We have a university team that plays in the teen-size league of humanoid robot soccer, and they want a complete robot to run their own software on. It has to walk, kick and get up by itself after falling on its face or its back. Four a year. The league wants at least 800 mm of height, and their flight case takes 1,000 x 350 x 250 mm with the robot standing, arms down. Keep it under 8 kg so one person can lift it by one hand. By their reading of the foot rule each foot has to fit a 230 x 145 mm rectangle. The pitch is 30 mm artificial turf. Only a camera may look outwards, and it must see a ball at the robot's own toes and look back past either shoulder.

They bring their own computer: a 102 mm square board with mounting holes 95 x 90.4 mm apart, 12 V, 25 W. Their chargers are for three-cell 11.1 V lithium packs. Budget 90 W on average in play, for 18 minutes on a pack, and let them change the pack without tools. The referee needs a switch that stops the motors while the computer keeps running. It will fall a lot: count on 30 g for the robot and everything in it, and a rival of the same weight may lean on it. They repair at the side of the pitch with hand tools, so a bent piece should come off by itself.

On our side, we print, saw, mill and turn in house. Outside we have the usual people for moulding, casting, extrusion, sheet metal, welding, grinding, gears, finishing and circuit boards.

# The design

## What walking and falling ask

I size everything at the 8 kg limit, so the weight is 78 N.

- **One leg, seen from the front.** The hip joints stand 53.5 mm from the midline. Before the body leans over, the hip roll holds 78 N x 0.0535 m = 4.2 N m.
- **One leg, knee bent 40°.** With 200 mm thighs and shins, the knee is 200 x sin 20° = 68 mm off the line of load: 5.3 N m.
- **Rising from a full crouch on both legs.** At 135° of knee the lever is 185 mm and each leg takes 39 N: 7.2 N m.
- **Fall.** 30 g on 8 kg is about 2.4 kN on whatever lands first.

## Twenty axes, each driven at its joint

Walking on uneven turf takes six axes a leg: three at the hip, one at the knee, two at the ankle. Getting up takes three an arm. Two in the neck aim the camera. Hip pitch and roll cross in one point, and so do ankle pitch and roll, which keeps the leg's equations simple.

| Choice | Taken | Alternative | Why it loses |
|---|---|---|---|
| Leg drive | Servo turns the next link directly | 2:1 belt | 16 N m, but only 123°/s, plus pulleys and tensioners to repair |
| Hip yaw | Crossed roller bearing under the servo | Leg hung on the servo's output | 4.2 N m of tilt would work on the output bearing at every step |
| Frame | Flat milled plates, screwed | Bent sheet | 7075-T6 cracks in tight bends; a softer alloy dents sooner |
| Frame | as above | Castings | Patterns for four robots a year |
| Soles | Set 23 mm outboard of the ankle | Centred | 126 mm soles on 107 mm centres would overlap by 19 mm |

## Torque against need

| Axes | Servo | Stall, N m | Lasting, N m | Free speed, °/s | Worst need |
|---|---|---|---|---|---|
| Legs, 12 | MX-106 | 8.0 | 1.6 | 246 | 7.6 N m, ankle pitch |
| Arms, 6 | MX-64 | 5.5 | 1.1 | 348 | about 4.5 N m, pushing up |
| Neck, 2 | MX-28 | 2.3 | 0.46 | 300 | about 0.16 N m |

The ankle figure is the foot tipping over its toe cleats, 97.5 mm ahead: 78 N x 0.0975 m = 7.6 N m. At 6.8 kg it is 6.5 N m, so the robot tips before the ankle stalls, even at 10.5 V (7.6 N m). If each arm pushes up a quarter of the weight, about 20 N at its tip, 227 mm from the elbow, that is 4.5 N m. Held straight ahead, 417 mm from the shoulder, it would need 8.3 N m and stall, so the arms have to push bent. The head is an estimated 0.36 kg at 44 mm.

Knees and hip rolls pass their lasting torque in each step and must cool between matches. A knee's 5.3 N m half the time heats like a steady 3.7, so the gait must be straighter or the servo larger. On one leg the knee stalls at about 60° of bend, so the gait has to stay well short of that.

Most joints are forks: one cheek on the servo's horn, the other on a ball-bearing idler opposite. The idler disc floats 0.3 mm to take up the fork's width error. Shoulder pitch and neck pan hang on the horn alone.

## The hip's turning bearing

The 30 x 41 x 5 mm crossed roller bearing has 2.1 kN of static capacity on a 34.7 mm pitch circle: 2,100 x 0.0347 / 2 = 36 N m of tilt, against 4.2 in walking and 8 at a stalled hip drive. A fall on the back, by the pelvis sum below, puts 1,030 x 0.162 / 2 = 83 N m on each, so it needs a larger bearing, or a bumper that lands the torso first. The leg must hang on this ring and not on the servo's output; the seat is screwed to the servo's case. The gap between hub and horn varies by 0.35 mm either way, so a steel shim is ground to each measured gap. That can't be done at the side of the pitch, so each robot is delivered with a spare yaw servo, built up with its seat, bearing, hub and ground shim. It fits either hip.

## Feet, arms and head

Each sole is 200 x 126 mm, with four 13 mm cleats at its corners. The inner cleats stand 32.5 mm inboard of the ankle, so the body must shift at least 18 mm sideways, to their edge, before a foot lifts. An upright toe plate kicks.

There are no hands. Each forearm ends in a solid tip 34 mm wide, 227 mm below the elbow, to push up from the ground.

The neck pans 120° each way and tilts 70° down. At full tilt the lens axis meets the ground about 0.2 m ahead of the toes. The lens sits at least 3 mm behind the face, so the printed shell takes the knock.

## A torso round the customer's boards

Two 3 mm walls, 150 mm apart inside, are tied by the pelvis plate, a shelf, the shoulder deck and a carrying handle. The computer lies on the shelf, with a converter under it. The pack stands low at the front, behind a door with two tabs and two thumb screws. The controller board lies on the pelvis behind it. Main, servo-stop and start switches sit on the back.

## Making four a year

No piece may need its own mould or die, so most are profiles cut from plate.

| Pieces | Material | Process | What it asks of the shape |
|---|---|---|---|
| Soles, link sides and fronts, cheeks, decks, panels, forearm blades | Aluminium 7075-T6 | Milled from 2 to 5 mm plate | Inside corners of 1.3 mm or more; tapped edges on 5 mm plates |
| Servo channels, saddles, upper arm bars, bearing seats, forearm tips | Aluminium 7075-T6 | Milled from thicker stock | Pockets open to the cutter |
| Cleats, cross ties, yaw hubs, clamp rings, retainers | Aluminium 7075-T6 | Turned | Round; hub fit h6 |
| Corner bars | Aluminium 7075-T6 | Sawn 6.35 mm bar, drilled | Straight, cross-tapped |
| Idler pins | Stainless 303 | Turned | 5.5 mm bore on the saddle's spigot |
| Yaw shims | Stainless 430 | Laser-cut, ground | Flat; magnetic, so it holds on the grinder |
| Head shell and cap, battery case | PA12 | Printed | Brass inserts where the head is screwed |
| Controller board | FR4 | Board supplier | 1.6 mm thick |

Servos, idler sets, bearings, converter, camera, battery, switches and screws are bought.

## Power and leads

90 W for 0.3 h is 27 Wh. The 3.2 Ah pack holds 11.1 x 3.2 = 35.5 Wh. A 60 A burst through 35 mΩ drops 2.1 V, which leaves 8.4 V at the 10.5 V alarm; the converter needs 8 V, so that margin is thin, and the board's 60 A limit must come down if tests show dips.

Each leg has two chains of three servos. Three stalled draw 3 x 4.8 = 14.4 A, behind a 15 A fuse. In legs and arms the power cores pass round each servo and feed both its sockets, so no servo's plug there carries another servo's current. Leads are held by ties or clips on both sides of each joint that they cross, so that no plug is pulled.

## Building and repair

Servo pairs become hip and ankle blocks, then legs, then feet. The torso is built on its left wall, deck by deck, and closed by the right. Forks close round the limbs, horn side first. Leads, head shells and panels follow, and the battery and its door come last. Tabs locate the leg fronts before they are screwed. On the torso's decks, tabs would lock each one in until an arm and a wall were off, so the decks have plain edges and slide out behind.

Screws alone therefore hold the decks in a fall. The pelvis has the most to bear, when the robot lands on its back and the hips touch first. About 3.5 of the 8 kg lies above it, centred some 110 mm over its screws: 3.5 x 9.81 x 30 = 1,030 N, and 1,030 x 0.11 = 113 N m. Each wall takes half of that on four screws, whose squared distances from their middle add up to 3,965 mm². The front one, 45.5 mm out, bears 56,600 x 45.5 / 3,965 = 650 N up or down and 129 N across, together 0.66 kN. An M2.5 screw of class 10.9 shears at about 1.8 kN. The shelf's six screws share only 0.12 kN, from 0.4 kg.

## Against the brief

- **Height and case:** met; 890 x 295 x 200 mm.
- **Mass and one-hand lift:** met; 6.8 kg, with a handle.
- **Foot rectangle:** met; 200 x 126 mm.
- **Ball at the toes, view past the shoulders:** met, 16° under the axis of a 78° view and by 120° of pan, but not together: at 60° of tilt only 15° of pan is free, at 70° none. The camera is the only sensor that looks outwards.
- **Customer's computer and 11.1 V packs:** met; holes 95 x 90.4 mm, 48 W at 12 V for its 25, three cells.
- **Pack change without tools:** met; two thumb screws and a plug.
- **Motor stop with the computer running:** met; the switch cuts only the servo rail.
- **18 minutes at 90 W:** met on capacity; with the usual fifth left in it, the pack gives 28.4 Wh for 27. The mean power is to be tested, and a larger pack fitted if it runs short.
- **Walking and kicking on 30 mm turf:** to be tested.
- **Getting up:** to be tested; the full crouch leaves 0.8 N m below stall at 8 kg and 11.1 V, 0.4 at 10.5 V: a low pack needs a shallower crouch.
- **30 g falls, a rival leaning on it:** missed in a fall on the back, which puts 83 N m on hip bearings good for 36, until they are changed or a bumper is fitted; the rest is to be tested. Shoulder pitch and neck pan are the likeliest to suffer next; the load on their output bearings has to be worked out.
- **Pitch-side repair:** met for panels, limb cheeks and leg plates, which unscrew by themselves; missed for torso walls and decks, which need other pieces off first. Whether that will do is to be asked of the team. With the arms swung aside, a torso deck slides out behind once the back panel and the rear corner bars are off and its leads unplugged; the pelvis also needs the battery door off, and brings the legs with it. A hip yaw servo is changed for the built-up spare, after the leg, the yoke plate, the back panel and the controller board are off.
- **Four a year:** met; no piece needs its own mould or die.

With no brakes, the robot folds when the motors are cut. Several pairs of axes can collide, and only the controller's limits prevent it.

design.py (build123d, millimetres) builds the pieces and their assembly, and ends with product, the parts list, where each made piece names the folder of its shop programs. Part 1 of 3:

FILE: design.py
"""Teen-size soccer humanoid: twenty bus servos in a frame of milled 7075 plates.

x is the robot's left, y its back, z up. A flat piece lies on its own XY plane, from z = 0 to its thickness.
"""
import math
from collections import defaultdict, namedtuple

from build123d import *


# ---------------------------------------------------------------- axes
LEG_X = 53.5
ANKLE_Z, SHIN, THIGH = 49, 200, 200
KNEE_Z = ANKLE_Z + SHIN
HIP_Z = KNEE_Z + THIGH
SHOULDER_Y, SHOULDER_Z = -16, 724
ARM_X, ARM_Z = 119, 700
ELBOW_Y, ELBOW_Z = -45, 534
NECK_Y, PAN_Z, TILT_Z = -14, SHOULDER_Z, 785
HEAD_Y, HEAD_Z, HEAD_R = -28, 827, 63

# ---------------------------------------------------------------- servos
# Faces of the Dynamixel MX cases and horns. Along the axis from the middle: flange, cover, horn face.
# From the axis: the short end, the long end, the rows of flange holes and the two holes in the long end.
Servo = namedtuple("Servo", "half short long flange cover face cover_half hole_x rows end screw horn circle pilot")
LEG = Servo(20.1, 13, 52.1, 20, 23, 25.5, 14, 17.3, (-2, 20, 42), (11, 49), 2.5, 28, 22, 10)
ARM = Servo(20.1, 13, 48.1, 17, 20.5, 23, 14, 17.3, (-4, 18, 40), (11, 45), 2.5, 28, 22, 10)
NECK = Servo(17.8, 11.3, 39.3, 14.5, 17.75, 20.5, 12, 15, (-4, 13, 30), (8.5, 36.3), 2, 22, 16, 8)
CASE_CORNER, FLANGE_T, WAIST, CASE_THREAD, SOCKET_W = 6, 7, 2.6, 6, 10.5
CASE_BLEND, CASE_SEAM = 7, 0.4
HORN_T, HORN_GAP, PILOT_H, PILOT_PLAY = 5, 0.5, 2, 0.1
IDLER_H = HORN_T + HORN_GAP
COVER_PLAY, PILOT_SEAT, KEY_HOLE, LEAD_IN = 0.5, 2.5, 6, 0.3
IDLER_FLOAT, EAR_LEAD_IN = 0.3, 0.5

# ---------------------------------------------------------------- stock and holes
UP, DOWN = (Align.CENTER, Align.CENTER, Align.MIN), (Align.CENTER, Align.CENTER, Align.MAX)
PANEL, PLATE, THICK, BAR = 2, 3, 5, 6.35
CLEAR = {2: 2.2, 2.5: 2.7, 3: 3.4}
PITCH = {2: 0.4, 2.5: 0.45, 3: 0.5}
SCREW = 2.5
TAP_DEPTH, DRILL_DEPTH = 7, 8.5
FINE_R, CORNER_R = 1.3, 2.5
WEB = 2
SINK_D, SINK_DEPTH, COUNTERSINK_D = 5, 2.5, {2: 4.6, 3: 6.8}
SPACER_D, SPACER_H = 6, 10
TAB, TAB_L, TAB_PLAY, NOOK_R = 8, 2.8, 0.1, 1.7  # tabs that locate a thick plate in the walls at its sides
STOCK_PLAY = 0.3  # across a tab, which keeps the plate's rolled faces
LEAD, TIE_W, TIE_T, TIE_HOLE, TIE_RAIL = 2, 2.5, 1, 3.4, 6.6  # thickness of a flat servo lead, and the ties that hold it
CLIP_W, CLIP_T, CLIP_BORE, CLIP_REACH, CLIP_END = 6.4, 2.6, 4, 7, 2.8  # P-clips on the servos' spare holes, which squeeze a sleeved lead of 4.6

# ---------------------------------------------------------------- foot
CLEAT_H, CLEAT_D, COLLAR_D, COLLAR_H, CLEAT_THREAD, CLEAT_DRILL = 13, 9, 13, 4, 8.5, 9.7
CLEAT_PROFILE = [(CLEAT_D / 2 - 1.5, -CLEAT_H), (CLEAT_D / 2, 1.5 - CLEAT_H), (CLEAT_D / 2, -1 - COLLAR_H), (COLLAR_D / 2, 1 - COLLAR_H), (COLLAR_D / 2, 0)]
SOLE_TOP = CLEAT_H + PLATE
SOLE_W, SOLE_OUT, SOLE_FRONT, SOLE_BACK = 126, 23, -102, 98
CLEAT_SPOTS = [(SOLE_OUT + x, y) for x in (-55.5, 55.5) for y in (-94.5, 90.5)]
TOE_H, TOE_R, TOE_SCREWS = 20, 16, (-42, 0, 42)
UPRIGHT_H, UPRIGHT_HALF, UPRIGHT_SCREWS = ANKLE_Z - SOLE_TOP, 24, (-16, 0, 16)
HEEL_SPACER = 7
SOLE_WINDOW_X, GROOVE_X, GROOVE_DEPTH = 55, 17.5, 1
SPARE_CLEAT_Y, SPARE_HOLES = -10, [(-19, -50), (19, -50)]

# ---------------------------------------------------------------- hip and ankle blocks
ROLL_Y = 55  # middle of the roll servo, set back to leave 17.4 before the floor of the pitch servo's rear socket: a plug of 8, its stroke of 5.5 and its lead
SADDLE_Y, SADDLE_END, SADDLE_WEB, SADDLE_RIB, SADDLE_RIB_H = 23, 23.5, 2.7, 25, 2.5
SPIGOT_D, SPIGOT_H, SPIGOT_PLAY, SPIGOT_SEAT = 5.5, 2, 0.03, 2.3  # centres the roll idler's pin on the saddle
LIP = LEG.cover_half + COVER_PLAY
ROLL_FRONT, ROLL_BACK = -SADDLE_Y - IDLER_H, ROLL_Y + LEG.face
PAIR_H, PAIR_ENDS, PAIR_WINDOW, PAIR_NOTCH, PAIR_RAIL = ROLL_Y - LEG.flange - LIP, (-6, 46), 9, 12, 7  # the channel between the two servos
TONGUE_HALF, TONGUE_END, TONGUE_TIE = 9, 61.5, 57  # its tongue for a cable tie
RING_R, RING_LAP = 15, 3.5

# ---------------------------------------------------------------- thigh and shin
LINK_R, FRONT_HALF = 14.5, LEG.face
LEG_CELL, LEG_WEB, THIGH_CELLS_AT = 8.5, 1.8, (-2, -23)
THIGH_WEBS = ((0, -1), (1, -7))  # column and row of the webs that the knee's lead is tied to
THIGH_LEAN, THIGH_FRONT_AT, THIGH_FRONT_SCREWS = 4, (-25.5, -145), (11, 81)
SHIN_FRONT_Y, SHIN_FRONT_SCREWS = -26, (-5, -100)
THIGH_FRONT_TABS, SHIN_FRONT_TABS = (22, 92), (-16, -90)
THIGH_TIE, SHIN_TIE, TIE_D = (17.5, -79), (19, -100), 6.35
KNEE_BOLTS = [(side * x, y) for side in (-1, 1) for x, y in ((LEG.hole_x, LEG.rows[2]), LEG.end)]
KNEE_SCREW = (-LEG.hole_x, LEG.rows[1])

# ---------------------------------------------------------------- hip yoke and yaw bearing
YOKE_HALF, YOKE_RISE, YOKE_SCREWS = 17.5, 32, (-13.5, -4.5, 4.5, 13.5)
YOKE_TOP, YOKE_WINDOW, CHEEK_RIB = HIP_Z + YOKE_RISE + THICK, 9, 3
YOKE_SWELL, YOKE_SWELL_L = 24, 22
BEARING_BORE, BEARING_D, BEARING_W, BEARING_PITCH, INNER_SHOULDER, OUTER_SHOULDER = 30, 41, 5, 34.7, 32.5, 37
# Both rings slide into place and are clamped: hub and seat end short of the plates that are screwed against them.
CLAMP_RING_H, CLAMP_GAP, RING_PLAY, HUB_FLANGE = 1.5, 0.5, 0.1, 1.3
# The gap between hub and horn is 0.7 +-0.35 (seat 0.1, hub 0.05, the servo's horn 0.2). The shim's blank is thicker than the widest
SHIM_T, SHIM_BLANK, SHIM_PLAY = 0.7, 1.21, 0.2
BEARING_Z = YOKE_TOP + CLAMP_RING_H
HUB_H = CLAMP_RING_H - CLAMP_GAP + BEARING_W + HUB_FLANGE
YAW_Z = BEARING_Z + BEARING_W + HUB_FLANGE + SHIM_T + LEG.face
SEAT_D, SEAT_BORE, SEAT_CHANNEL, SEAT_HORN_HOLE, SEAT_TAIL = 52, 3, 3.3, LEG.horn + 2, 36
SEAT_H = IDLER_H + SHIM_T + HUB_FLANGE + SEAT_BORE
RETAINER_LIP, RETAINER_CIRCLE, RETAINER_SCREWS = 1.1, 46, 6
RETAINER_H = RETAINER_LIP + BEARING_W - SEAT_BORE - CLAMP_GAP

# ---------------------------------------------------------------- torso
TORSO_HALF, TORSO_BACK, TORSO_BOTTOM, TORSO_TOP, EAR_TOP = 75, 68, 534, 749, 752
CHEST_Y, CHEST_Z, CHEST_LEAN = -57, 723, 4
CHEST_H, DOOR_H, SEAM = 112, 65, 1
FLOOR_Z, SHELF_Z, DECK_Z, HANDLE_Z = YAW_Z + LEG.flange, 595, 695, 743
FLOOR_TOP, SHELF_FLOOR = FLOOR_Z + THICK, 1.5
FLOOR_Y, SHELF_Y, DECK_Y, HANDLE_Y = (-44.7, TORSO_BACK), (-39, 59), (-46, 59), (38, 65)
FLOOR_SCREWS, SHELF_SCREWS, DECK_SCREWS, HANDLE_SCREWS = (-28, 9, 31, 58), (-29, 10, 49), (-36, 7, 50), (41, 62)
DECKS = ((FLOOR_Z, FLOOR_SCREWS), (SHELF_Z, SHELF_SCREWS), (DECK_Z, DECK_SCREWS), (HANDLE_Z, HANDLE_SCREWS))  # their side edges are plain, so that each slides out behind
DECK_BAY, DECK_RAIL, DECK_TIE_Y = 20, 4, 27
GRIP_HALF, GRIP_SCALLOP, GRIP_NOTCH = 50, 7, 24  # room for a hand under the handle, and in front of it for two fingers each side of the lead guide
POST_L, POST_X = 171, TORSO_HALF - BAR / 2  # corner bars
CHEST_SCREWS, BACK_SCREWS, POST_SCREWS, DOOR_SCREW = (5, 61, 107), (5, 107, 166), (20, 85, 150), 118
LATTICE_HALF = 68
SILL_H, SILL_TOP, SILL_SCREWS = 10, FLOOR_TOP + 0.5, (-60, 0, 60)
DOOR_FOOT, DOOR_TAB_X, DOOR_TAB_W, DOOR_TAB_L, DOOR_NOTCH = CHEST_H + SEAM + DOOR_H, 30, 16, 4, 3.1  # tabs behind the sill
DOOR_SWING = 4
HATCH = (14, 58, -162, -116)  # opening in the back, for the main fuse
BELLY_T, BELLY_SPOTS = 4, [(0, -24), (-20, 24), (20, 24)]
SIDE_EYE, SIDE_EYE_D, SIDE_TIE = (55, 730), 12, (53, 706)
LEG_CABLE_HOLE, CABLE_HOLE_D = (57.5, 60), 13  # passes a servo plug, and its grommet two sleeved leads side by side
BATTERY, BATTERY_X, BATTERY_DROP = (105, 27, 44), 13.5, 177
PAD, PAD_GAP = (96, 34, 3), 2  # foam on the door, squeezed by a third
CASE_WALL, CASE_PLAY, LEAD_SLOT, PEG_D, PEG_PLAY = 1.6, 0.5, 18, 4, 0.4  # the battery's case
CASE_PEGS, CASE_LUGS, LUG_T = [(-25, -37), (45, -37)], [(-58, -6), (58, -6)], 3.5
INLET_X, INLET_BODY, INLET_FLANGE, INLET_SCREWS, BULKHEAD = -56.5, (8.2, 15.6), (12, 34, 3.5), (-12.5, 12.5), 3  # panel plug XT60E-M
BOARD, BOARD_T, BOARD_Y = (-50, 50, -39, 35), 1.6, 26
BOARD_HOLES = [(x, y) for x in (-46, 46) for y in (-35, 30)]
CHAINS = ("left knee", "left hip", "left arm", "neck", "right arm", "right hip", "right knee")
CHAIN_PITCH, CHAIN_Y = 12.4, -30.5
PLUGS = {**{chain: (CHAIN_PITCH * k, CHAIN_Y) for k, chain in enumerate(CHAINS, -3)}, "battery": (44.5, -12.7), "main switch": (44, 5), "converter": (44, 16),
         "usb": (24, 30), "stop switch": (-39.5, 8), "start button": (-39.5, 17)}  # the switches' plugs
PLUGS |= {f"{chain} power": (PLUGS[chain][0] - math.copysign(CHAIN_PITCH / 2, PLUGS[chain][0]), CHAIN_Y) for chain in CHAINS if chain != "neck"}
COMPUTER, COMPUTER_Y, COMPUTER_RISE = 102, 7, 30
COMPUTER_HOLES = [(x, y) for x in (-47.5, 47.5) for y in (-45.2, 45.2)]  # holes of the 4 x 4 inch NUC board
CONVERTER, CONVERTER_EAR, CONVERTER_HOLES = (32, 46, 18), 3.5, [(0, -27), (0, 27)]
SWITCH_X, SWITCH_DROP, SWITCH_BUSH, SWITCH_L, SWITCH_THREAD = (30, -30, 0), 45, 16, 24, 14
LUG_L, NUT_H, SWITCH_PITCH = 6, 3, 1

# ---------------------------------------------------------------- arm
SHOULDER_X = TORSO_HALF - ARM.flange
BASE_X, BASE_HALF, BASE_SCREWS = SHOULDER_X + ARM.face, 15, (-9, 9)
ARM_OUT, ARM_HALF, ARM_RAIL, ARM_TOP, ARM_FOOT = 24.5, 16, 4, -13, 10
ARM_EAR, EAR_END, EAR_PLAY = 20, -44, 0.08
ARM_END = ELBOW_Z + LIP - ARM_Z
ARM_SLOT, ARM_EDGE_HOLES, ARM_TIE = 2.5, (-65, -84, -103, -122), -93
SHOULDER_TIE, SHOULDER_RAIL_LEAN = (-26.4, 8.15), -42
ARM_FOOT_SCREWS = [(ELBOW_Y + row - SHOULDER_Y, ELBOW_Z + ARM.hole_x - ARM_Z) for row in ARM.rows[1:]]
BRIDGE_Y, BRIDGE_W, BRIDGE_Z = -17, 34, 494
BRIDGE_SCREWS, BLADE_TOP_SCREWS = (-8, 8), (-9, 9)
BLADE_OUT, SPINE_L, SPINE_SCREWS = 19, 134, (-14, -68, -122)
TIP_SCREWS, TIP_END = [(15, -140), (14, -151)], 187

# ---------------------------------------------------------------- neck and head
CRADLE_X, CRADLE_T, CRADLE_LIP = 20.5, 2.5, 12.5
CRADLE_EARS = (NECK.rows[1] - 3.5, NECK.rows[2] + 3.5)
STRUT_L = SHOULDER_X - ARM.flange - CRADLE_X - CRADLE_T
STRUT_SPOTS = [(SHOULDER_Y + row - NECK_Y, side * ARM.hole_x) for row in ARM.rows[::2] for side in (-1, 1)]
CRADLE_RAIL = 8
NECK_HUB = 2  # lifts the turning neck 2.2 clear of the cradles
NECK_HALF, NECK_WINDOW, NECK_SCREWS, NECK_BASE_Z = 12, 6, (-7, 7), PAN_Z + NECK.face + NECK_HUB
GUIDE_T, GUIDE_EYE, GUIDE_R = 2.5, 47, 8.5  # the eye for the head's leads, behind the pan axis
SHELL, GROOVE_W, GROOVE_DEEP, HEAD_BOTTOM, CAP_Y = 3, 1.8, 1.5, -46, 32
CAP_LIP, CAP_LIP_L, CAP_PLAY = 2, 2.5, 0.35
NECK_SLOT, BROW_TILT = (54, -31, -41), 52  # the slot's width, front and top
EAR_RIM = [(45, 0), (45, 33), (55.5, 33), (56.5, 28.5), (58.5, 28)]  # (x, radius); a dome joins the rim to the cap
EAR_DOME = (63.5, 22.5)
EAR_CAP = [(66.5, 15.5), (65.5, 14.5), (68.5, 14), (69, 10), (67, 9), (68.5, 4), (68.5, 0)]
EYE_X, EYE_Z, EYE_D, PUPIL_D, EYE_DEPTH = 27, -3, 25, 17, 2
LENS_Z, LENS_HOLE, LENS_FLARE = -21, 13, 16
MOUNT_Y, MOUNT_SCREWS = -24, (-2, 14)  # camera plate: the lens stays 3 behind the face, which takes a fall
SHELL_BOSSES = [(x, z) for x in (-35, 35) for z in (-16, 14)]
CAP_BOSSES = [(-47, 0), (0, 47), (47, 0)]
BOSS_D, BOSS_L, INSERT_D, INSERT_L = 9, 12, 4, 5
CAMERA_SCREWS, CAMERA_L = [(-24, LENS_Z), (24, LENS_Z)], 26.5
FRAME_RIDGE, FRAME_TIE = ((-30, 61), (18.5, 40)), 16  # the head frame's upper edge, and the tie along it
FRAME_SCREWS = [(side * NECK.hole_x, NECK.rows[2]) for side in (-1, 1)] + [(-NECK.hole_x, NECK.rows[1]), (NECK.end[0], NECK.end[1])]


# ================================================================ sketches
def polar(r, angle, centre=(0, 0)):
    return centre[0] + r * math.cos(math.radians(angle)), centre[1] + r * math.sin(math.radians(angle))


def sides(points):
    return list(zip(points, points[1:] + points[:1]))


def heading(a, b):
    return math.degrees(math.atan2(b[1] - a[1], b[0] - a[0]))


def area(points):
    return sum(a[0] * b[1] - b[0] * a[1] for a, b in sides(points)) / 2


def belt(*circles):
    """The face inside a belt that runs anticlockwise round circles (x, y, r); a negative r is a hollow corner."""
    runs = sides(list(circles))
    normals = [heading(a, b) - math.degrees(math.acos((a[2] - b[2]) / math.dist(a[:2], b[:2]))) for a, b in runs]
    edges = []
    for (a, b), before, after in zip(runs, normals[-1:] + normals, normals):
        turn = (after - before) % 360 if a[2] > 0 else -((before - after) % 360)
        if a[2]:
            edges.append(Edge.make_three_point_arc(*(polar(a[2], before + turn * k / 2, a) for k in range(3))))
        edges.append(Edge.make_line(polar(a[2], after, a), polar(b[2], after, b)))
    return Face(Wire(edges))


def profile(corners, r=0):
    """A polygon with rounded corners: (x, y) takes the radius r, (x, y, radius) its own."""
    corners = list(corners) if area(list(corners)) > 0 else list(corners)[::-1]
    circles = []
    for a, b, c in zip(corners[-1:] + corners, corners, corners[1:] + corners[:1]):
        turn = (heading(b, c) - heading(a, b) + 180) % 360 - 180
        radius = math.copysign(b[2] if len(b) > 2 else r, turn)
        circles.append((*polar(radius / math.cos(math.radians(turn / 2)), heading(a, b) + turn / 2 + 90, b), radius))
    return belt(*circles)


def panel(x0, x1, y0, y1, r=0):
    return profile([(x0, y0), (x1, y0), (x1, y1), (x0, y1)], r)


def flipped(corners, about=0):
    return [(2 * about - c[0], *c[1:]) for c in corners]


def symmetric(corners):
    return corners + flipped(corners)[::-1]


def hexagon(x, y, flats, upright=True):
    return [polar(flats / math.sqrt(3), 60 * k + 30 * upright, (x, y)) for k in range(6)]


def trimmed(points, border, margin):
    """What is left of a convex polygon inside a convex anticlockwise border, less a margin."""
    for a, b in sides(border):
        inside = lambda p: ((b[0] - a[0]) * (p[1] - a[1]) - (b[1] - a[1]) * (p[0] - a[0])) / math.dist(a, b) - margin
        kept = []
        for p, q in sides(points):
            if inside(p) >= 0:
                kept.append(p)
            if inside(p) * inside(q) < 0:
                share = inside(p) / (inside(p) - inside(q))
                kept.append((p[0] + share * (q[0] - p[0]), p[1] + share * (q[1] - p[1])))
        points = kept
    return [p for p, q in sides(points) if math.dist(p, q) > 0.3]


def lattice(cells, field, web, solid=(), least=5):
    """The windows of a lattice of convex cells, cut off at the field's border. Cells near the spots in solid stay uncut."""
    cores = [trimmed(trimmed(cell, cell, web / 2 + FINE_R), field, FINE_R) for cell in cells]
    cores = [core for core in cores if len(core) > 2 and area(core) > least]
    windows = [belt(*[(*p, FINE_R) for p in core]) for core in cores]
    return [w for w in windows if all(w.distance_to((*spot, 0)) > CLEAR[SCREW] + 0.5 for spot in solid)]


def honeycomb(field, flats, web, solid=(), origin=(0, 0)):
    pitch, rise = flats + web, (flats + web) * math.sqrt(3) / 2
    xs, ys = [p[0] - origin[0] for p in field], [p[1] - origin[1] for p in field]
    cells = [hexagon(origin[0] + pitch * (column + row % 2 / 2), origin[1] + rise * row, pitch)
             for row in range(math.floor(min(ys) / rise), math.ceil(max(ys) / rise) + 1)
             for column in range(math.floor(min(xs) / pitch) - 1, math.ceil(max(xs) / pitch) + 1)]
    return lattice(cells, field, web, solid)


def chest_band(top, pitch, split=False):
    """Two rows of hexagons that touch at their corners, with diamonds or pairs of triangles between them."""
    rise, cells = pitch * math.sqrt(3) / 2, []
    middle = top - rise
    for column in range(-3, 4):
        x, gap = column * pitch, (column + 0.5) * pitch
        cells += [hexagon(x, middle + side * rise / 2, rise, upright=False) for side in (-1, 1)]
        left, right, up, down = (gap - pitch / 4, middle), (gap + pitch / 4, middle), (gap, middle + rise / 2), (gap, middle - rise / 2)
        cells += [[left, right, up], [left, down, right]] if split else [[left, down, right, up]]
        for side in (-1, 1):
            edge = [(gap - side * pitch / 4, middle - side * rise), (gap + side * pitch / 4, middle - side * rise), (gap, middle - side * rise / 2)]
            cells.append(edge)
    field = [(-LATTICE_HALF, top - 2 * rise), (LATTICE_HALF, top - 2 * rise), (LATTICE_HALF, top), (-LATTICE_HALF, top)]
    return lattice(cells, field, WEB, least=3)


def horn_spots(servo, toward=None, count=8):
    """The holes of a horn: all round, or the five of a half ring that faces one way."""
    angles = [360 / count * k + 45 for k in range(count)] if toward is None else [toward + 45 * k for k in range(-2, 3)]
    return [polar(servo.circle / 2, angle) for angle in angles]


def ring_ends(toward, half=RING_R):
    """The two tips of a half ring, which lap past the axis."""
    return [(*polar(half, toward + side * 90, polar(-RING_LAP, toward)), CORNER_R) for side in (-1, 1)]


def ring_notch(servo, toward):
    """The open seat of a half ring on the horn's pilot, with its lead-in."""
    r = servo.pilot / 2
    return belt((0, 0, r), (*polar(-2 * r, toward), r + 1))


def flange_spots(servo, rows=None):
    return [(side * servo.hole_x, row) for row in rows or servo.rows for side in (-1, 1)]


def end_spots(servo):
    return [(side * servo.end[0], servo.end[1]) for side in (-1, 1)]


def cover_end(servo):
    return servo.end[1] - 3


# ================================================================ holes
def drill(spots, d):
    with Locations(*spots):
        Hole(d / 2)


def screw_holes(spots, screw=SCREW):
    drill(spots, CLEAR[screw])


def horn_seat(servo):
    """A full ring: the bore for the pilot, and the eight holes."""
    drill([(0, 0)], servo.pilot)
    screw_holes(horn_spots(servo), servo.screw)


def sunk_holes(spots, top, d=SINK_D, depth=SINK_DEPTH, screw=SCREW):
    with Locations(*[(*spot, top) for spot in spots]):
        CounterBoreHole(CLEAR[screw] / 2, d / 2, depth)


def blind_taps(mouths, d=SCREW, thread=TAP_DEPTH, deep=DRILL_DEPTH):
    """Blind tapped holes; a mouth is a point and the way out of the hole."""
    with Locations(*[Location(Plane(origin=at, z_dir=out)) for at, out in mouths]):
        Cylinder(d / 2, 2 * thread, mode=Mode.SUBTRACT)
        Cylinder((d - PITCH[d]) / 2, 2 * deep, mode=Mode.SUBTRACT)


def side_taps(half, ys):
    """Tapped holes in the two edges x = +-half of a thick plate."""
    blind_taps([((side * half, y, THICK / 2), (side, 0, 0)) for side in (-1, 1) for y in ys])


def foot_taps(y, xs, out=-1):
    blind_taps([((x, y, THICK / 2), (0, out, 0)) for x in xs])


def cut_out(faces, thickness):
    extrude(Sketch(faces), amount=thickness, mode=Mode.SUBTRACT)


def pocket(faces, floor, depth):
    extrude(Sketch([Pos(0, 0, floor) * face for face in faces]), amount=depth, mode=Mode.SUBTRACT)


def side_tabs(half, ys):
    """Tabs on the two edges x = +-half of a thick plate, with room for the cutter at their roots."""
    drill([(side * half, y + end * (TAB / 2 + NOOK_R)) for side in (-1, 1) for y in ys for end in (-1, 1)], 2 * NOOK_R)
    extrude(Sketch([profile([(side * half, y - TAB / 2), (side * (half + TAB_L), y - TAB / 2, 1), (side * (half + TAB_L), y + TAB / 2, 1), (side * half, y + TAB / 2)])
                    for side in (-1, 1) for y in ys]), amount=THICK)


def mortises(places, open_edge=False):
    """Slots for tabs, along the x of each place, with their corners cleared for the cutter. One in an edge is open toward its +y."""
    long, high, inset = (TAB + TAB_PLAY) / 2, (THICK + STOCK_PLAY) / 2, 0.7 * FINE_R
    cut_out([place * panel(-long, long, -high, high + PLATE * open_edge) for place in places], PLATE)
    drill([place * Pos(u * (long - inset), v * (high - inset)) for place in places for u in (-1, 1) for v in (-1, 1)[:2 - open_edge]], 2 * FINE_R)


def tie_holes(x, y):
    """The two holes for a cable tie round the web between them."""
    return [(x + side * (TIE_RAIL + TIE_T) / 2, y) for side in (-1, 1)]


def ear_edges(part, across, inner):
    """The inner top edges of two ears that straddle a servo."""
    return [edge for edge in part.edges().group_by(Axis.Z)[-1] if abs(abs(edge.center().dot(across.direction)) - inner) < 0.01]


# ================================================================ foot
def sole(hand):
    """The origin lies under the ankle; hand is 1 for the left foot, whose outer edge is at +x."""
    mirrored = lambda corners: corners if hand > 0 else flipped(corners)
    slim = [(SOLE_WINDOW_X - 16, -45), (SOLE_WINDOW_X - 11, -45), (SOLE_WINDOW_X - 3.5, -2, 20), (SOLE_WINDOW_X - 11, 42), (SOLE_WINDOW_X - 16, 42)]
    wedge = [(SOLE_WINDOW_X - 3.5, 36), (SOLE_WINDOW_X + 3.5, 36), (SOLE_WINDOW_X + 11, 82), (SOLE_WINDOW_X - 11, 82)]
    windows = [slim, flipped(slim, SOLE_WINDOW_X), wedge, [(x, -4 - y) for x, y in wedge]]
    with BuildPart() as part:
        extrude(panel(hand * SOLE_OUT - SOLE_W / 2, hand * SOLE_OUT + SOLE_W / 2, SOLE_FRONT, SOLE_BACK, 3), amount=PLATE)
        cut_out([profile(mirrored(w), 2) for w in windows] + [panel(-11, 11, -52, -38, 2), panel(-11, 11, -22, 20, 2)], PLATE)
        pocket([panel(side * GROOVE_X - 3.5, side * GROOVE_X + 3.5, -22, 82, 2) for side in (-1, 1)], PLATE - GROOVE_DEPTH, GROOVE_DEPTH)
        screw_holes(sole_screws(hand) + SPARE_HOLES)
        screw_holes([(x, SPARE_CLEAT_Y) for x, _ in mirrored(CLEAT_SPOTS)[::2]], 3)
        with Locations(*[(x, y, PLATE) for x, y in mirrored(CLEAT_SPOTS)]):
            CounterSinkHole(CLEAR[3] / 2, COUNTERSINK_D[3] / 2, counter_sink_angle=90)
    return part.part


def sole_screws(hand):
    uprights = [(x, y) for y in (ROLL_FRONT - THICK / 2, ROLL_BACK + HEEL_SPACER + THICK / 2) for x in UPRIGHT_SCREWS]
    return uprights + [(hand * SOLE_OUT + x, SOLE_FRONT + THICK / 2) for x in TOE_SCREWS]


def make_sole_left():
    return sole(1)


def make_sole_right():
    return sole(-1)


def make_toe_plate():
    with BuildPart() as part:
        extrude(profile(symmetric([(SOLE_W / 2, 0, 1), (SOLE_W / 2, TOE_H, TOE_R)])), amount=THICK)
        foot_taps(0, TOE_SCREWS)
    return part.part


def make_cleat():
    """The face that bears on the sole is at z = 0."""
    with BuildPart() as part:
        with BuildSketch(Plane.XZ):
            Polygon((0, -CLEAT_H), *CLEAT_PROFILE, (0, 0), align=None)
        revolve(axis=Axis.Z)
        blind_taps([((0, 0, 0), (0, 0, 1))], 3, CLEAT_THREAD, CLEAT_DRILL)
    return part.part


def make_ankle_front_upright():
    """The origin is on the roll axis."""
    foot = [(-UPRIGHT_HALF, 6 - UPRIGHT_H, 5), (-UPRIGHT_HALF, -UPRIGHT_H, 0.5), (UPRIGHT_HALF, -UPRIGHT_H, 0.5), (UPRIGHT_HALF, 6 - UPRIGHT_H, 5)]
    with BuildPart() as part:
        extrude(profile(foot + ring_ends(-90)[::-1]), amount=THICK)
        cut_out([ring_notch(LEG, -90)], THICK)
        drill([(side * 9, -18) for side in (-1, 1)], 7)
        screw_holes(horn_spots(LEG, -90))
        foot_taps(-UPRIGHT_H, UPRIGHT_SCREWS)
    return part.part


def make_ankle_rear_upright():
    window = [(4, -21.5), (18.5, -21.5), (15.5, -9), (10, -15)]
    with BuildPart() as part:
        extrude(belt((0, 0, RING_R), (-UPRIGHT_HALF - 1, 1 - UPRIGHT_H, 1), (UPRIGHT_HALF + 1, 1 - UPRIGHT_H, 1)), amount=THICK)
        cut_out([profile(w, FINE_R) for w in (window, flipped(window))], THICK)
        horn_seat(LEG)
        foot_taps(-UPRIGHT_H, UPRIGHT_SCREWS)
    return part.part


def horn_adapter(d, height, flange=0):
    """A disc between a horn and a plate: a spigot below z = 0, and the seat for the horn's pilot on top"""
    with BuildPart() as part:
        Cylinder(d / 2, height, align=UP)
        if flange:
            chamfer(part.edges().group_by(Axis.Z)[0], LEAD_IN)
        Cylinder((LEG.pilot - PILOT_PLAY) / 2, PILOT_H, align=DOWN)
        with Locations((0, 0, height)):
            if flange:
                Cylinder(INNER_SHOULDER / 2, flange, align=DOWN)
            Cylinder(LEG.pilot / 2, 2 * PILOT_SEAT, mode=Mode.SUBTRACT)
        rims = part.edges().filter_by(GeomType.CIRCLE).group_by(Axis.Z)
        chamfer(rims[0] + rims[-1], LEAD_IN)
        drill([(0, 0)], KEY_HOLE)
        screw_holes(horn_spots(LEG))
    return part.part


def make_heel_spacer():
    return horn_adapter(LEG.horn, HEEL_SPACER)


# ================================================================ hip and ankle blocks
def make_idler_saddle():
    """Straddles the pitch servo and carries the roll idler's pin, on the spigot below z = 0; y runs to the servo's long end."""
    height, inner = SADDLE_Y - LIP, LEG.flange + EAR_PLAY
    with BuildPart() as part:
        extrude(panel(-LEG.cover, LEG.cover, -LEG.short, SADDLE_END, 1), amount=height)
        pocket([panel(-inner, inner, -LEG.long, LEG.long)], SADDLE_WEB + SADDLE_RIB_H, height)
        pocket([panel(side * SADDLE_RIB / 2, side * inner, -LEG.long, LEG.long) for side in (-1, 1)], SADDLE_WEB, height)
        chamfer(ear_edges(part, Axis.X, inner), EAR_LEAD_IN)
        Cylinder((SPIGOT_D - SPIGOT_PLAY) / 2, SPIGOT_H, align=DOWN)
        chamfer(part.edges().group_by(Axis.Z)[0], LEAD_IN)
        drill([(0, 0)], 3)
        with Locations(*[Plane.YZ.offset(side * LEG.cover).location * Pos(row, SADDLE_Y - LEG.hole_x) for side in (-1, 1) for row in LEG.rows[:2]]):
            Hole(CLEAR[SCREW] / 2, PLATE + 1)
    return part.part


def make_idler_pin():
    """The front pivot of a roll axis, in steel: it takes the place of the idler set's plastic cap, and sits on the saddle's spigot"""
    with BuildPart() as part:
        add(make_idler_cap(LEG))
        Cylinder(SPIGOT_D / 2, 2 * SPIGOT_SEAT, mode=Mode.SUBTRACT)
        chamfer(part.edges().group_by(Axis.Z)[0], LEAD_IN)
    return part.part


def pair_notches():
    """From and to, along the channel, of the notches between its screws."""
    return [((a + b - PAIR_NOTCH) / 2, (a + b + PAIR_NOTCH) / 2) for a, b in zip(LEG.rows, LEG.rows[1:])]


def make_pairing_channel():
    """Its back, z = 0, lies on the roll servo's flanges, centred on the axis by a countersunk screw, and its walls straddle the pitch servo.
    y runs to the servos' long ends, where the room between them is open for the plug"""
    (first, last), half, inner = PAIR_ENDS, LEG.flange + PLATE, LEG.flange + EAR_PLAY
    outline = symmetric([(half, first, 1), (half, last + 4, 3), (TONGUE_HALF, LEG.long + 1, 4), (TONGUE_HALF, TONGUE_END, 3)])
    with BuildPart() as part:
        extrude(profile(outline), amount=PAIR_H)
        pocket([panel(-inner, inner, 2 * first, TONGUE_END), panel(-half, half, last, TONGUE_END)], PLATE, PAIR_H)
        chamfer(ear_edges(part, Axis.X, inner), EAR_LEAD_IN)
        pocket([panel(-half, half, *notch) for notch in pair_notches()], PAIR_RAIL, PAIR_H)
        cut_out([panel(-LIP, LIP, PAIR_WINDOW, cover_end(LEG) + COVER_PLAY, CORNER_R)], PLATE)
        screw_holes(flange_spots(LEG))
        with Locations((0, 0, PLATE)):
            CounterSinkHole(CLEAR[3] / 2, COUNTERSINK_D[3] / 2, counter_sink_angle=90)
        drill(tie_holes(0, TONGUE_TIE), TIE_HOLE)
        screw_holes([Plane.YZ.location * Pos(row, PAIR_H + LIP - LEG.hole_x) for row in LEG.rows])
    return part.part


# ================================================================ shin and thigh
def behind(notches):
    """The inner corners of notches, where a honeycomb stays solid."""
    return [tuple((notch * Pos(end * TAB / 2, -THICK / 2 - 1)).position)[:2] for notch in notches for end in (-1, 1)]


def make_shin_side():
    """The origin is on the knee axis; x is the robot's y."""
    field = [(-20.5, -19), (-21.5, -110), (-15, -182), (17, -182), (25.5, -118), (1.5, -19)]
    notches = [Pos(SHIN_FRONT_Y, z) * Rot(0, 0, 90) for z in SHIN_FRONT_TABS]
    with BuildPart() as part:
        extrude(belt((0, 0, LINK_R), (-23.5, 1, 5), (-23.5, -108, 5), (-9, -194, 10), (0, -SHIN, LINK_R), (13, -188, 8), (22, -115, 8), (40, -42, -30)), amount=PLATE)
        cut_out(honeycomb(field, LEG_CELL, LEG_WEB, [SHIN_TIE] + behind(notches), origin=(-5, -23)), PLATE)
        mortises(notches, open_edge=True)
        drill([(0, 0), (0, -SHIN)], LEG.pilot)
        screw_holes([(x, y + axis) for axis in (0, -SHIN) for x, y in horn_spots(LEG)])
        screw_holes([(SHIN_FRONT_Y, z) for z in SHIN_FRONT_SCREWS] + [SHIN_TIE])
    return part.part


def make_shin_front():
    """The origin is level with the knee axis."""
    slot = [(15.5, -8), (18.5, -8), (22.5, -60, 20), (22.5, -82), (19.5, -82), (11.5, -39, 20)]
    with BuildPart() as part:
        extrude(profile([(-FRONT_HALF, -103, 1), (FRONT_HALF, -103, 1), (FRONT_HALF, 3, 6), (0, 16, 34), (-FRONT_HALF, 3, 6)]), amount=THICK)
        cut_out([profile(hexagon(0, -20 * k, 15.5), FINE_R) for k in range(5)], THICK)
        cut_out([profile([(x, y - 2, *r) for x, y, *r in s], FINE_R) for s in (slot, flipped(slot))], THICK)
        side_tabs(FRONT_HALF, SHIN_FRONT_TABS)
        side_taps(FRONT_HALF, SHIN_FRONT_SCREWS)
    return part.part


def thigh_front_spots(rises=THIGH_FRONT_SCREWS):
    return [polar(rise, 90 + THIGH_LEAN, THIGH_FRONT_AT) for rise in rises]


def thigh_web(column, row):
    """The middle of an upright web of the thigh side's honeycomb."""
    pitch = LEG_CELL + LEG_WEB
    return THIGH_CELLS_AT[0] + column * pitch, THIGH_CELLS_AT[1] + row * pitch * math.sqrt(3) / 2


def make_thigh_side():
    """The origin is on the hip pitch axis; x is the robot's y."""
    field = [(-28, -42), (-20.5, -144), (14, -144), (22.5, -40), (19, -19), (-17, -19)]
    notches = [Pos(*spot) * Rot(0, 0, 90 + THIGH_LEAN) for spot in thigh_front_spots(THIGH_FRONT_TABS)]
    with BuildPart() as part:
        extrude(belt((0, 0, LINK_R), (-30.5, -41, 5), (-24, -159, 3), (17.5, -159, 3), (221, -125, -200), (23, -39, 5), (14, -6, 6)), amount=PLATE)
        cut_out(honeycomb(field, LEG_CELL, LEG_WEB, [THIGH_TIE] + behind(notches), origin=THIGH_CELLS_AT), PLATE)
        mortises(notches, open_edge=True)
        horn_seat(LEG)
        screw_holes(thigh_front_spots() + [THIGH_TIE] + [(x, y - THIGH) for x, y in KNEE_BOLTS])
    return part.part


def make_thigh_front():
    """The origin is the middle of the lower edge."""
    slot = [(17, 19), (20.5, 19), (23, 50, 20), (23, 75), (20, 75), (12, 48, 20)]
    outline = [(-FRONT_HALF, 0, 1), (-13, 0, 5), (0, 6, 20), (13, 0, 5), (FRONT_HALF, 0, 1), (FRONT_HALF, 104, 1), (0, 83, 24), (-FRONT_HALF, 104, 1)]
    with BuildPart() as part:
        extrude(profile(outline), amount=THICK)
        cut_out([profile(hexagon(0, 21.5 + 19 * k, 12.5), FINE_R) for k in range(4)], THICK)
        cut_out([profile(s, FINE_R) for s in (slot, flipped(slot))], THICK)
        side_tabs(FRONT_HALF, THIGH_FRONT_TABS)
        side_taps(FRONT_HALF, THIGH_FRONT_SCREWS)
    return part.part


def make_knee_spacer():
    """Fills the step between the knee servo's flange and the thigh side. The origin is on the knee axis."""
    top = cover_end(LEG) + COVER_PLAY
    with BuildPart() as part:
        extrude(profile([(-22, 15), (-LIP, 15), (-LIP, top, 1.7), (LIP, top, 1.7), (LIP, 38), (20.5, 38), (20.5, 53), (-22, 53)], 1), amount=IDLER_H)
        screw_holes(KNEE_BOLTS + [KNEE_SCREW])
    return part.part


def make_cross_tie():
    with BuildPart() as part:
        Cylinder(TIE_D / 2, 2 * FRONT_HALF)
        chamfer(part.edges().filter_by(GeomType.CIRCLE), LEAD_IN)
        blind_taps([((0, 0, side * FRONT_HALF), (0, 0, side)) for side in (-1, 1)])
    return part.part


# ================================================================ hip yoke
def make_hip_cheek():
    """The origin is on the roll axis."""
    top = YOKE_RISE + THICK
    with BuildPart() as part:
        extrude(profile([(YOKE_HALF, top, 1), (-YOKE_HALF, top, 1)] + ring_ends(90)[::-1]), amount=PLATE)
        cut_out([ring_notch(LEG, 90)] + [panel(side * CHEEK_RIB, side * 9, 16, 30, CORNER_R) for side in (-1, 1)], PLATE)
        screw_holes(horn_spots(LEG, 90) + [(x, top - THICK / 2) for x in YOKE_SCREWS])
    return part.part


def make_hip_yoke_plate():
    """The origin is on the yaw axis; z = 0 faces the hub, so y runs forward."""
    swell = [(YOKE_HALF, -YOKE_SWELL_L, 10), (YOKE_SWELL, 0, 30), (YOKE_HALF, YOKE_SWELL_L, 10)]
    with BuildPart() as part:
        extrude(profile(symmetric([(YOKE_HALF, -ROLL_BACK), *swell, (YOKE_HALF, -ROLL_FRONT)]), 0.5), amount=THICK)
        cut_out([panel(-YOKE_WINDOW, YOKE_WINDOW, 11.5 - ROLL_BACK, -22, 4)], THICK)
        drill([(0, 0)], LEG.pilot)
        sunk_holes(horn_spots(LEG), THICK)
        foot_taps(-ROLL_BACK, YOKE_SCREWS)
        foot_taps(-ROLL_FRONT, YOKE_SCREWS, 1)
    return part.part


def make_yaw_hub():
    return horn_adapter(BEARING_BORE, HUB_H, HUB_FLANGE)


def make_yaw_shim():
    """Fitted to its own servo: the blank is ground to the measured gap between hub and horn, within 0.01, so that the screws pull nothing into the servo's bearing."""
    with BuildPart() as part:
        Cylinder(LEG.horn / 2, SHIM_T, align=UP)
        drill([(0, 0)], LEG.pilot + SHIM_PLAY)
        drill(horn_spots(LEG), CLEAR[SCREW] + SHIM_PLAY)
    return part.part


def make_yaw_clamp_ring():
    """Presses the inner ring against the hub's flange"""
    return make_tube(INNER_SHOULDER, BEARING_BORE + RING_PLAY, CLAMP_RING_H)


def retainer_spots():
    return [polar(RETAINER_CIRCLE / 2, 30 + 360 / RETAINER_SCREWS * k) for k in range(RETAINER_SCREWS)]


def make_yaw_retainer():
    """Presses the outer ring into the seat; z = 0 is its free face."""
    with BuildPart() as part:
        Cylinder(SEAT_D / 2, RETAINER_H, align=UP)
        with Locations((0, 0, RETAINER_H)):
            CounterBoreHole(OUTER_SHOULDER / 2, (BEARING_D + RING_PLAY) / 2, RETAINER_H - RETAINER_LIP)
        chamfer(part.edges().filter_by(GeomType.CIRCLE).group_by(Axis.Z)[-1], LEAD_IN)
        with Locations(*[Pos(*spot) * Rot(180, 0, 0) for spot in retainer_spots()]):
            CounterSinkHole(CLEAR[2] / 2, COUNTERSINK_D[2] / 2, counter_sink_angle=90)
    return part.part


def seat_outline():
    gap, lug = SEAT_D / 2 + 3.5, 3.5
    return belt((0, 0, SEAT_D / 2), (LEG.hole_x, LEG.rows[2], lug), (11, gap, -3), (-11, gap, -3), (-LEG.hole_x, LEG.rows[2], lug))


def make_yaw_bearing_seat():
    """z = 0 lies on the yaw servo's flange; the bearing goes in from the far side"""
    with BuildPart() as part:
        extrude(seat_outline(), amount=SEAT_H)
        pocket([panel(-LIP, LIP, 0, LEG.long)], 0, SEAT_CHANNEL)
        pocket([panel(-SEAT_D, SEAT_D, SEAT_TAIL, LEG.long)], PLATE, SEAT_H)
        with Locations((0, 0, SEAT_H)):
            CounterBoreHole(SEAT_HORN_HOLE / 2, OUTER_SHOULDER / 2, SEAT_H - PLATE)
            Hole(BEARING_D / 2, SEAT_BORE)
        chamfer(part.edges().filter_by(GeomType.CIRCLE).filter_by(lambda e: abs(e.radius - BEARING_D / 2) < 0.1).sort_by(Axis.Z)[-1], LEAD_IN)
        sunk_holes(flange_spots(LEG), SEAT_H, depth=SEAT_H - PLATE)
        blind_taps([((*spot, SEAT_H), (0, 0, 1)) for spot in retainer_spots()], 2, 5.6, 6.3)
    return part.part


# ================================================================ torso
def chest_point(drop, depth=0):
    """(y, z) of a point that lies drop down the leaning chest and depth behind its face."""
    return polar(depth, CHEST_LEAN, polar(drop, CHEST_LEAN - 90, (CHEST_Y, CHEST_Z)))


def bar_screws():
    front = [chest_point(drop, PANEL + BAR / 2) for drop in POST_SCREWS]
    return front, [(TORSO_BACK - PANEL - BAR / 2, CHEST_Z - drop) for drop in POST_SCREWS]


def deck_spots(z, ys):
    return [(y, z + THICK / 2) for y in ys]


def shoulder_servo_spots():
    return [(SHOULDER_Y + y, SHOULDER_Z + x) for x, y in flange_spots(ARM) + end_spots(ARM)]


def make_torso_side():
    """x and y are the robot's y and z."""
    outline = [(*chest_point(DOOR_FOOT), 6), (-36, TORSO_BOTTOM, 6), (TORSO_BACK, TORSO_BOTTOM, 5), (TORSO_BACK, 690, 10), (78, 712, 8), (78, 732, 8), (66, EAR_TOP, 4),
               (HANDLE_Y[0], EAR_TOP, 20), (HANDLE_Y[0] - 14, TORSO_TOP, 20), (*chest_point(CHEST_Z - TORSO_TOP), 20)]
    bands = ((548.5, 592), (603, 637), (649, 679), (683.5, 691.5))
    with BuildPart() as part:
        extrude(profile(outline), amount=PLATE)
        for low, high in bands:
            field = [(chest_point(CHEST_Z - low)[0] + 9, low), (59, low), (59, high), (chest_point(CHEST_Z - high)[0] + 9, high)]
            cut_out(honeycomb(field, 12, WEB, origin=(10, (low + high) / 2)), PLATE)
        cut_out([belt((SHOULDER_Y, SHOULDER_Z, LIP), *[(SHOULDER_Y + cover_end(ARM) - 2, SHOULDER_Z + side * (LIP - 2.5), 2.5) for side in (-1, 1)])], PLATE)
        drill([SIDE_EYE], SIDE_EYE_D)
        drill(tie_holes(*SIDE_TIE), TIE_HOLE)
        screw_holes([spot for z, ys in DECKS for spot in deck_spots(z, ys)] + sum(bar_screws(), []) + shoulder_servo_spots())
    return part.part


def yaw_servo_spots():
    return [(hand * LEG_X + x, y) for hand in (1, -1) for x, y in flange_spots(LEG)]


def make_pelvis_plate():
    front, half = FLOOR_Y[0], DOOR_TAB_W / 2 + 2
    notch = [(DOOR_TAB_X - half, front), (DOOR_TAB_X - half, front + DOOR_NOTCH, NOOK_R), (DOOR_TAB_X + half, front + DOOR_NOTCH, NOOK_R), (DOOR_TAB_X + half, front)]
    with BuildPart() as part:
        extrude(profile(symmetric(notch + [(TORSO_HALF, front), (TORSO_HALF, FLOOR_Y[1])]), 0.5), amount=THICK)
        for hand in (1, -1):
            cut_out([panel(hand * LEG_X - LIP, hand * LEG_X + LIP, 9, cover_end(LEG) + COVER_PLAY, CORNER_R), panel(hand * 6, hand * 63, -33, -13, 4)], THICK)
            drill([(hand * LEG_CABLE_HOLE[0], LEG_CABLE_HOLE[1])], CABLE_HOLE_D)
        cut_out([panel(-30, 30, -4, 18, 4), panel(-30, 30, 30, 59, 4)], THICK)
        screw_holes(yaw_servo_spots())
        drill(CASE_PEGS, PEG_D)
        drill(BELLY_SPOTS + CASE_LUGS + [(x, BOARD_Y - y) for x, y in BOARD_HOLES], 3)
        side_taps(TORSO_HALF, FLOOR_SCREWS)
        foot_taps(front, SILL_SCREWS)
    return part.part


def make_belly_plate():
    with BuildPart() as part:
        extrude(profile(symmetric([(39, -33), (39, -21), (27, -17), (27, 30)]), 3), amount=BELLY_T)
        cut_out([profile(hexagon(x, y, 16), CORNER_R) for x, y in ((-10, -9), (10, -9), (0, 8))], BELLY_T)
        screw_holes(BELLY_SPOTS, 3)
    return part.part


def sill_spots():
    return [(x, FLOOR_Z + THICK / 2 - SILL_TOP) for x in SILL_SCREWS]


def make_battery_sill():
    """Covers the edge of the pelvis, and holds the door's tabs. The origin is the middle of the upper edge."""
    with BuildPart() as part:
        extrude(panel(0.2 - TORSO_HALF, TORSO_HALF - 0.2, -SILL_H, 0, 1), amount=PLATE)
        screw_holes(sill_spots())
    return part.part


def battery_bay():
    """The middle of the lower edge of the wall behind the pack, which leans with the chest: y runs up it and z to the door."""
    return Pos(0, *chest_point(BATTERY_DROP, PANEL + PAD_GAP + BATTERY[1])) * Rot(90 + CHEST_LEAN, 0, 0)


def inlet_place():
    return battery_bay() * Pos(INLET_X, BATTERY[2] / 2, -CASE_WALL)

def make_battery_case():
    """Five flat walls round the pack, and a bulkhead that holds its plug behind the door. z = 0 lies on the pelvis"""
    bay, inlet = (Pos(0, 0, -FLOOR_TOP) * place for place in (battery_bay(), inlet_place()))
    left, right, top = BATTERY_X - BATTERY[0] / 2 - CASE_PLAY, BATTERY_X + BATTERY[0] / 2 + CASE_PLAY, BATTERY[2] + CASE_PLAY
    back, middle, play = bay * Pos(0, 0, -CASE_WALL), BATTERY[2] / 2, CASE_PLAY / 2
    with BuildPart() as part:
        extrude(back * panel(left - CASE_WALL, right + CASE_WALL, -THICK, top + CASE_WALL), amount=BATTERY[1] + CASE_WALL)
        extrude(bay * panel(left, right, 0, top), amount=BATTERY[1], mode=Mode.SUBTRACT)
        chamfer(part.faces().sort_by(Axis(bay))[-1].inner_wires()[0].edges(), CASE_PLAY)
        extrude(back * panel(INLET_X - INLET_FLANGE[0] / 2 - 2, left, -THICK, top + CASE_WALL), amount=BULKHEAD)
        extrude(bay * Pos(0, 0, THICK) * panel(left - THICK, left + 1, middle - LEAD_SLOT / 2, middle + LEAD_SLOT / 2), amount=BATTERY[1], mode=Mode.SUBTRACT)
        with Locations(inlet):
            Box(INLET_BODY[0] + 2 * play, INLET_BODY[1] + 2 * play, BULKHEAD, align=UP, mode=Mode.SUBTRACT)
            with Locations(*[(0, y) for y in INLET_SCREWS]):
                Hole(CLEAR[SCREW] / 2 + 0.1, BULKHEAD)
        split(bisect_by=Plane.XY)
        extrude(Sketch([panel(x - 5, x + 5, y - 7, y + 5, 1) for x, y in CASE_LUGS]), amount=LUG_T)
        screw_holes(CASE_LUGS, 3)
        with Locations(*CASE_PEGS):
            Cylinder((PEG_D - PEG_PLAY) / 2, PLATE, align=DOWN)
        chamfer(part.edges().group_by(Axis.Z)[0], CASE_PLAY)
        with Locations(BELLY_SPOTS[0]):
            Hole(2.2, 1.5)
    return part.part


def make_computer_shelf():
    with BuildPart() as part:
        extrude(profile(symmetric([(56, SHELF_Y[0] - 5, 3), (62, SHELF_Y[0], 4), (TORSO_HALF, SHELF_Y[0]), (TORSO_HALF, SHELF_Y[1])]), 0.5), amount=THICK)
        cut_out([panel(side * 47, side * 65, -31, 45, 4) for side in (-1, 1)] + [panel(-41, 41, 38, 54, 4)], THICK)  # cable ways
        pocket([panel(side * 4, side * 43, -35, 34, 4) for side in (-1, 1)], SHELF_FLOOR, THICK - SHELF_FLOOR)
        drill([(x, COMPUTER_Y + y) for x, y in COMPUTER_HOLES] + CONVERTER_HOLES, 3)
        side_taps(TORSO_HALF, SHELF_SCREWS)
    return part.part


def make_shoulder_deck():
    with BuildPart() as part:
        extrude(panel(-TORSO_HALF, TORSO_HALF, *DECK_Y, 0.5), amount=THICK)
        cut_out([panel(x0, x1, y0, y1, 5) for x0, x1 in ((-65, -DECK_BAY - DECK_RAIL), (-DECK_BAY, DECK_BAY), (DECK_BAY + DECK_RAIL, 65))
                 for y0, y1 in ((-42, 5), (9, 55))], THICK)
        side_taps(TORSO_HALF, DECK_SCREWS)
    return part.part


def make_handle():
    front, back = HANDLE_Y
    field = [(-64, front + GRIP_SCALLOP + 3), (64, front + GRIP_SCALLOP + 3), (64, back - 3), (-64, back - 3)]
    outline = symmetric([(GRIP_HALF - 10, front + GRIP_SCALLOP, 10), (GRIP_HALF + 5, front, 10), (TORSO_HALF, front), (TORSO_HALF, back)])
    with BuildPart() as part:
        extrude(profile(outline, 0.5), amount=THICK)
        cut_out(honeycomb(field, 7, WEB, origin=(0, field[0][1] + 3)), THICK)
        side_taps(TORSO_HALF, HANDLE_SCREWS)
    return part.part


def make_corner_bar():
    """Hangs from z = 0. Panels screw on along y, the torso side along x."""
    with BuildPart() as part:
        Box(BAR, BAR, POST_L, align=DOWN)
        drill([Plane.XZ.location * Pos(0, -drop) for drop in sorted({*CHEST_SCREWS, *BACK_SCREWS})], SCREW)
        drill([Plane.XZ.location * Pos(0, -DOOR_SCREW)], 3)
        drill([Plane.YZ.location * Pos(0, -drop) for drop in POST_SCREWS], SCREW)
    return part.part


def panel_spots(drops):
    return [(side * POST_X, -drop) for drop in drops for side in (-1, 1)]


def torso_panel(top, bottom, upper=(), lower=()):
    """upper and lower are further corners in the right half of those edges."""
    return profile(symmetric([*lower, (TORSO_HALF - 0.2, -bottom), (TORSO_HALF - 0.2, -top), *upper]), 1)


def make_chest_panel():
    with BuildPart() as part:
        extrude(torso_panel(0, CHEST_H), amount=PANEL)
        cut_out(chest_band(-2.5, 33, split=True) + chest_band(-63.5, 25.5), PANEL)
        screw_holes(panel_spots(CHEST_SCREWS))
    return part.part


def make_battery_door():
    """Stands with two tabs behind the sill, and two thumb screws hold its top."""
    near, far, tip = DOOR_TAB_X - DOOR_TAB_W / 2, DOOR_TAB_X + DOOR_TAB_W / 2, -DOOR_FOOT - DOOR_TAB_L
    with BuildPart() as part:
        extrude(torso_panel(CHEST_H + SEAM, DOOR_FOOT, lower=[(near, -DOOR_FOOT, NOOK_R), (near, tip, 2), (far, tip, 2), (far, -DOOR_FOOT, NOOK_R)]), amount=PANEL)
        cut_out(chest_band(-DOOR_SCREW, 28), PANEL)
        screw_holes(panel_spots([DOOR_SCREW]), 3)
    return part.part


def make_back_panel():
    """The notch under the handle, a solid strip for the switches, two bands like the chest's and the hatch"""
    hatch, notch = panel(*HATCH, 5), [(GRIP_HALF + 2, 0, 5), (GRIP_HALF + 2, -GRIP_NOTCH, 8)]
    windows = chest_band(-56, 33) + chest_band(-DOOR_SCREW, 28)
    with BuildPart() as part:
        extrude(torso_panel(0, POST_L, upper=notch), amount=PANEL)
        cut_out([hatch] + [window for window in windows if window.distance_to(hatch) > WEB], PANEL)
        drill([(x, -SWITCH_DROP) for x in SWITCH_X], SWITCH_BUSH + 0.2)
        screw_holes(panel_spots(BACK_SCREWS))
    return part.part


def make_controller_board():
    with BuildPart() as part:
        extrude(panel(*BOARD), amount=BOARD_T)
        drill(BOARD_HOLES, 3.2)
    return part.part


# ================================================================ arm
def make_shoulder_base():
    with BuildPart() as part:
        extrude(panel(-ARM.face, ARM.face, -BASE_HALF, BASE_HALF, 0.5), amount=THICK)
        horn_seat(ARM)
        side_taps(ARM.face, BASE_SCREWS)
    return part.part


def shoulder_cheek_spots():
    return [(BASE_X + THICK / 2 - ARM_X, SHOULDER_Z + z - ARM_Z) for z in BASE_SCREWS]


def make_shoulder_cheek():
    """The origin is on the roll axis; x points outboard."""
    root, high, low = BASE_X - ARM_X, SHOULDER_Z + BASE_HALF - ARM_Z, SHOULDER_Z - BASE_HALF - ARM_Z
    with BuildPart() as part:
        extrude(profile([(-21, high, 8), (root, high, 1), (root, low, 1), (root + 6, low, 4)] + ring_ends(135)[::-1]), amount=PLATE)
        cut_out([ring_notch(ARM, 135), profile([(-30, 33), (-23.5, 33), (-6.5, 17), (-18.5, 5.5), (-30, 15.5)], CORNER_R)], PLATE)
        screw_holes(horn_spots(ARM, 135) + shoulder_cheek_spots())
    return part.part


def make_upper_arm_bar():
    """A channel with two ears for the roll servo and a foot for the elbow servo. z = 0 is its outer face, y = 0 the roll axis."""
    height, foot, inner = ARM_OUT - LIP, ARM_OUT - ARM.flange, ARM.flange + EAR_PLAY
    outline = symmetric([(ARM_HALF, ARM_END, 1), (ARM_HALF, EAR_END - 8, 6), (ARM_EAR, EAR_END, 1), (ARM_EAR, ARM_TOP, 1)])
    with BuildPart() as part:
        extrude(profile(outline), amount=height)
        pocket([panel(-ARM_EAR, ARM_EAR, ARM_END, ARM_END + ARM_FOOT)], foot, height)
        pocket([panel(-ARM_EAR, ARM_EAR, ARM_END + ARM_FOOT, EAR_END), panel(-inner, inner, EAR_END - 1, 0)], ARM_RAIL, height)
        pocket([panel(ARM_RAIL - ARM_HALF, ARM_HALF - ARM_RAIL, ARM_END + ARM_FOOT + 3, ARM_TOP - 3, 4)], PANEL, height)
        chamfer(ear_edges(part, Axis.X, inner), EAR_LEAD_IN)
        cut_out([panel(-ARM_SLOT, ARM_SLOT, ARM_END + ARM_FOOT + 8, EAR_END - 9, 2)], height)
        drill([(side * (ARM_SLOT + TIE_RAIL + TIE_T / 2), ARM_TIE) for side in (-1, 1)], TIE_HOLE)
        blind_taps([((side * ARM_HALF, y, ARM_RAIL / 2), (side, 0, 0)) for side in (-1, 1) for y in ARM_EDGE_HOLES], 2, 2.4, 3.1)
        cut_out([panel(-10.5, 10.5, -socket_row(ARM) - 6.5, -socket_row(ARM) + 6.5, 3)], height)  # room for the servo's plug
        drill([(x, y) for x in (-7, 0, 7) for y in (-20, -41)], 5)
        screw_holes(ARM_FOOT_SCREWS)
        screw_holes([Plane.YZ.location * Pos(-row, ARM_OUT - ARM.hole_x) for row in ARM.rows[1:]])
    return part.part


def elbow_cheek_spots():
    return [(BRIDGE_Y + y - ELBOW_Y, BRIDGE_Z + THICK / 2 - ELBOW_Z) for y in BRIDGE_SCREWS]


def make_elbow_cheek():
    """The origin is on the elbow axis; x is the robot's y."""
    front, back, low = BRIDGE_Y - BRIDGE_W / 2 - ELBOW_Y, BRIDGE_Y + BRIDGE_W / 2 - ELBOW_Y, BRIDGE_Z - ELBOW_Z
    with BuildPart() as part:
        extrude(profile([(front, low, 3), (back + 2, low, 3), (back + 2, -21, 8)] + ring_ends(-45)[::-1]), amount=PLATE)
        cut_out([ring_notch(ARM, -45), profile([(15, -32), (39, -32), (39, -23), (19, -5), (5, -19)], CORNER_R)], PLATE)
        screw_holes(horn_spots(ARM, -45) + elbow_cheek_spots())
    return part.part


def make_elbow_bridge():
    with BuildPart() as part:
        extrude(panel(-ARM.face, ARM.face, -BRIDGE_W / 2, BRIDGE_W / 2, 0.5), amount=THICK)
        cut_out([profile(hexagon(0, 0, 12), CORNER_R)], THICK)
        side_taps(ARM.face, BRIDGE_SCREWS)
        for side in (-1, 1):
            foot_taps(side * BRIDGE_W / 2, BLADE_TOP_SCREWS, side)
    return part.part
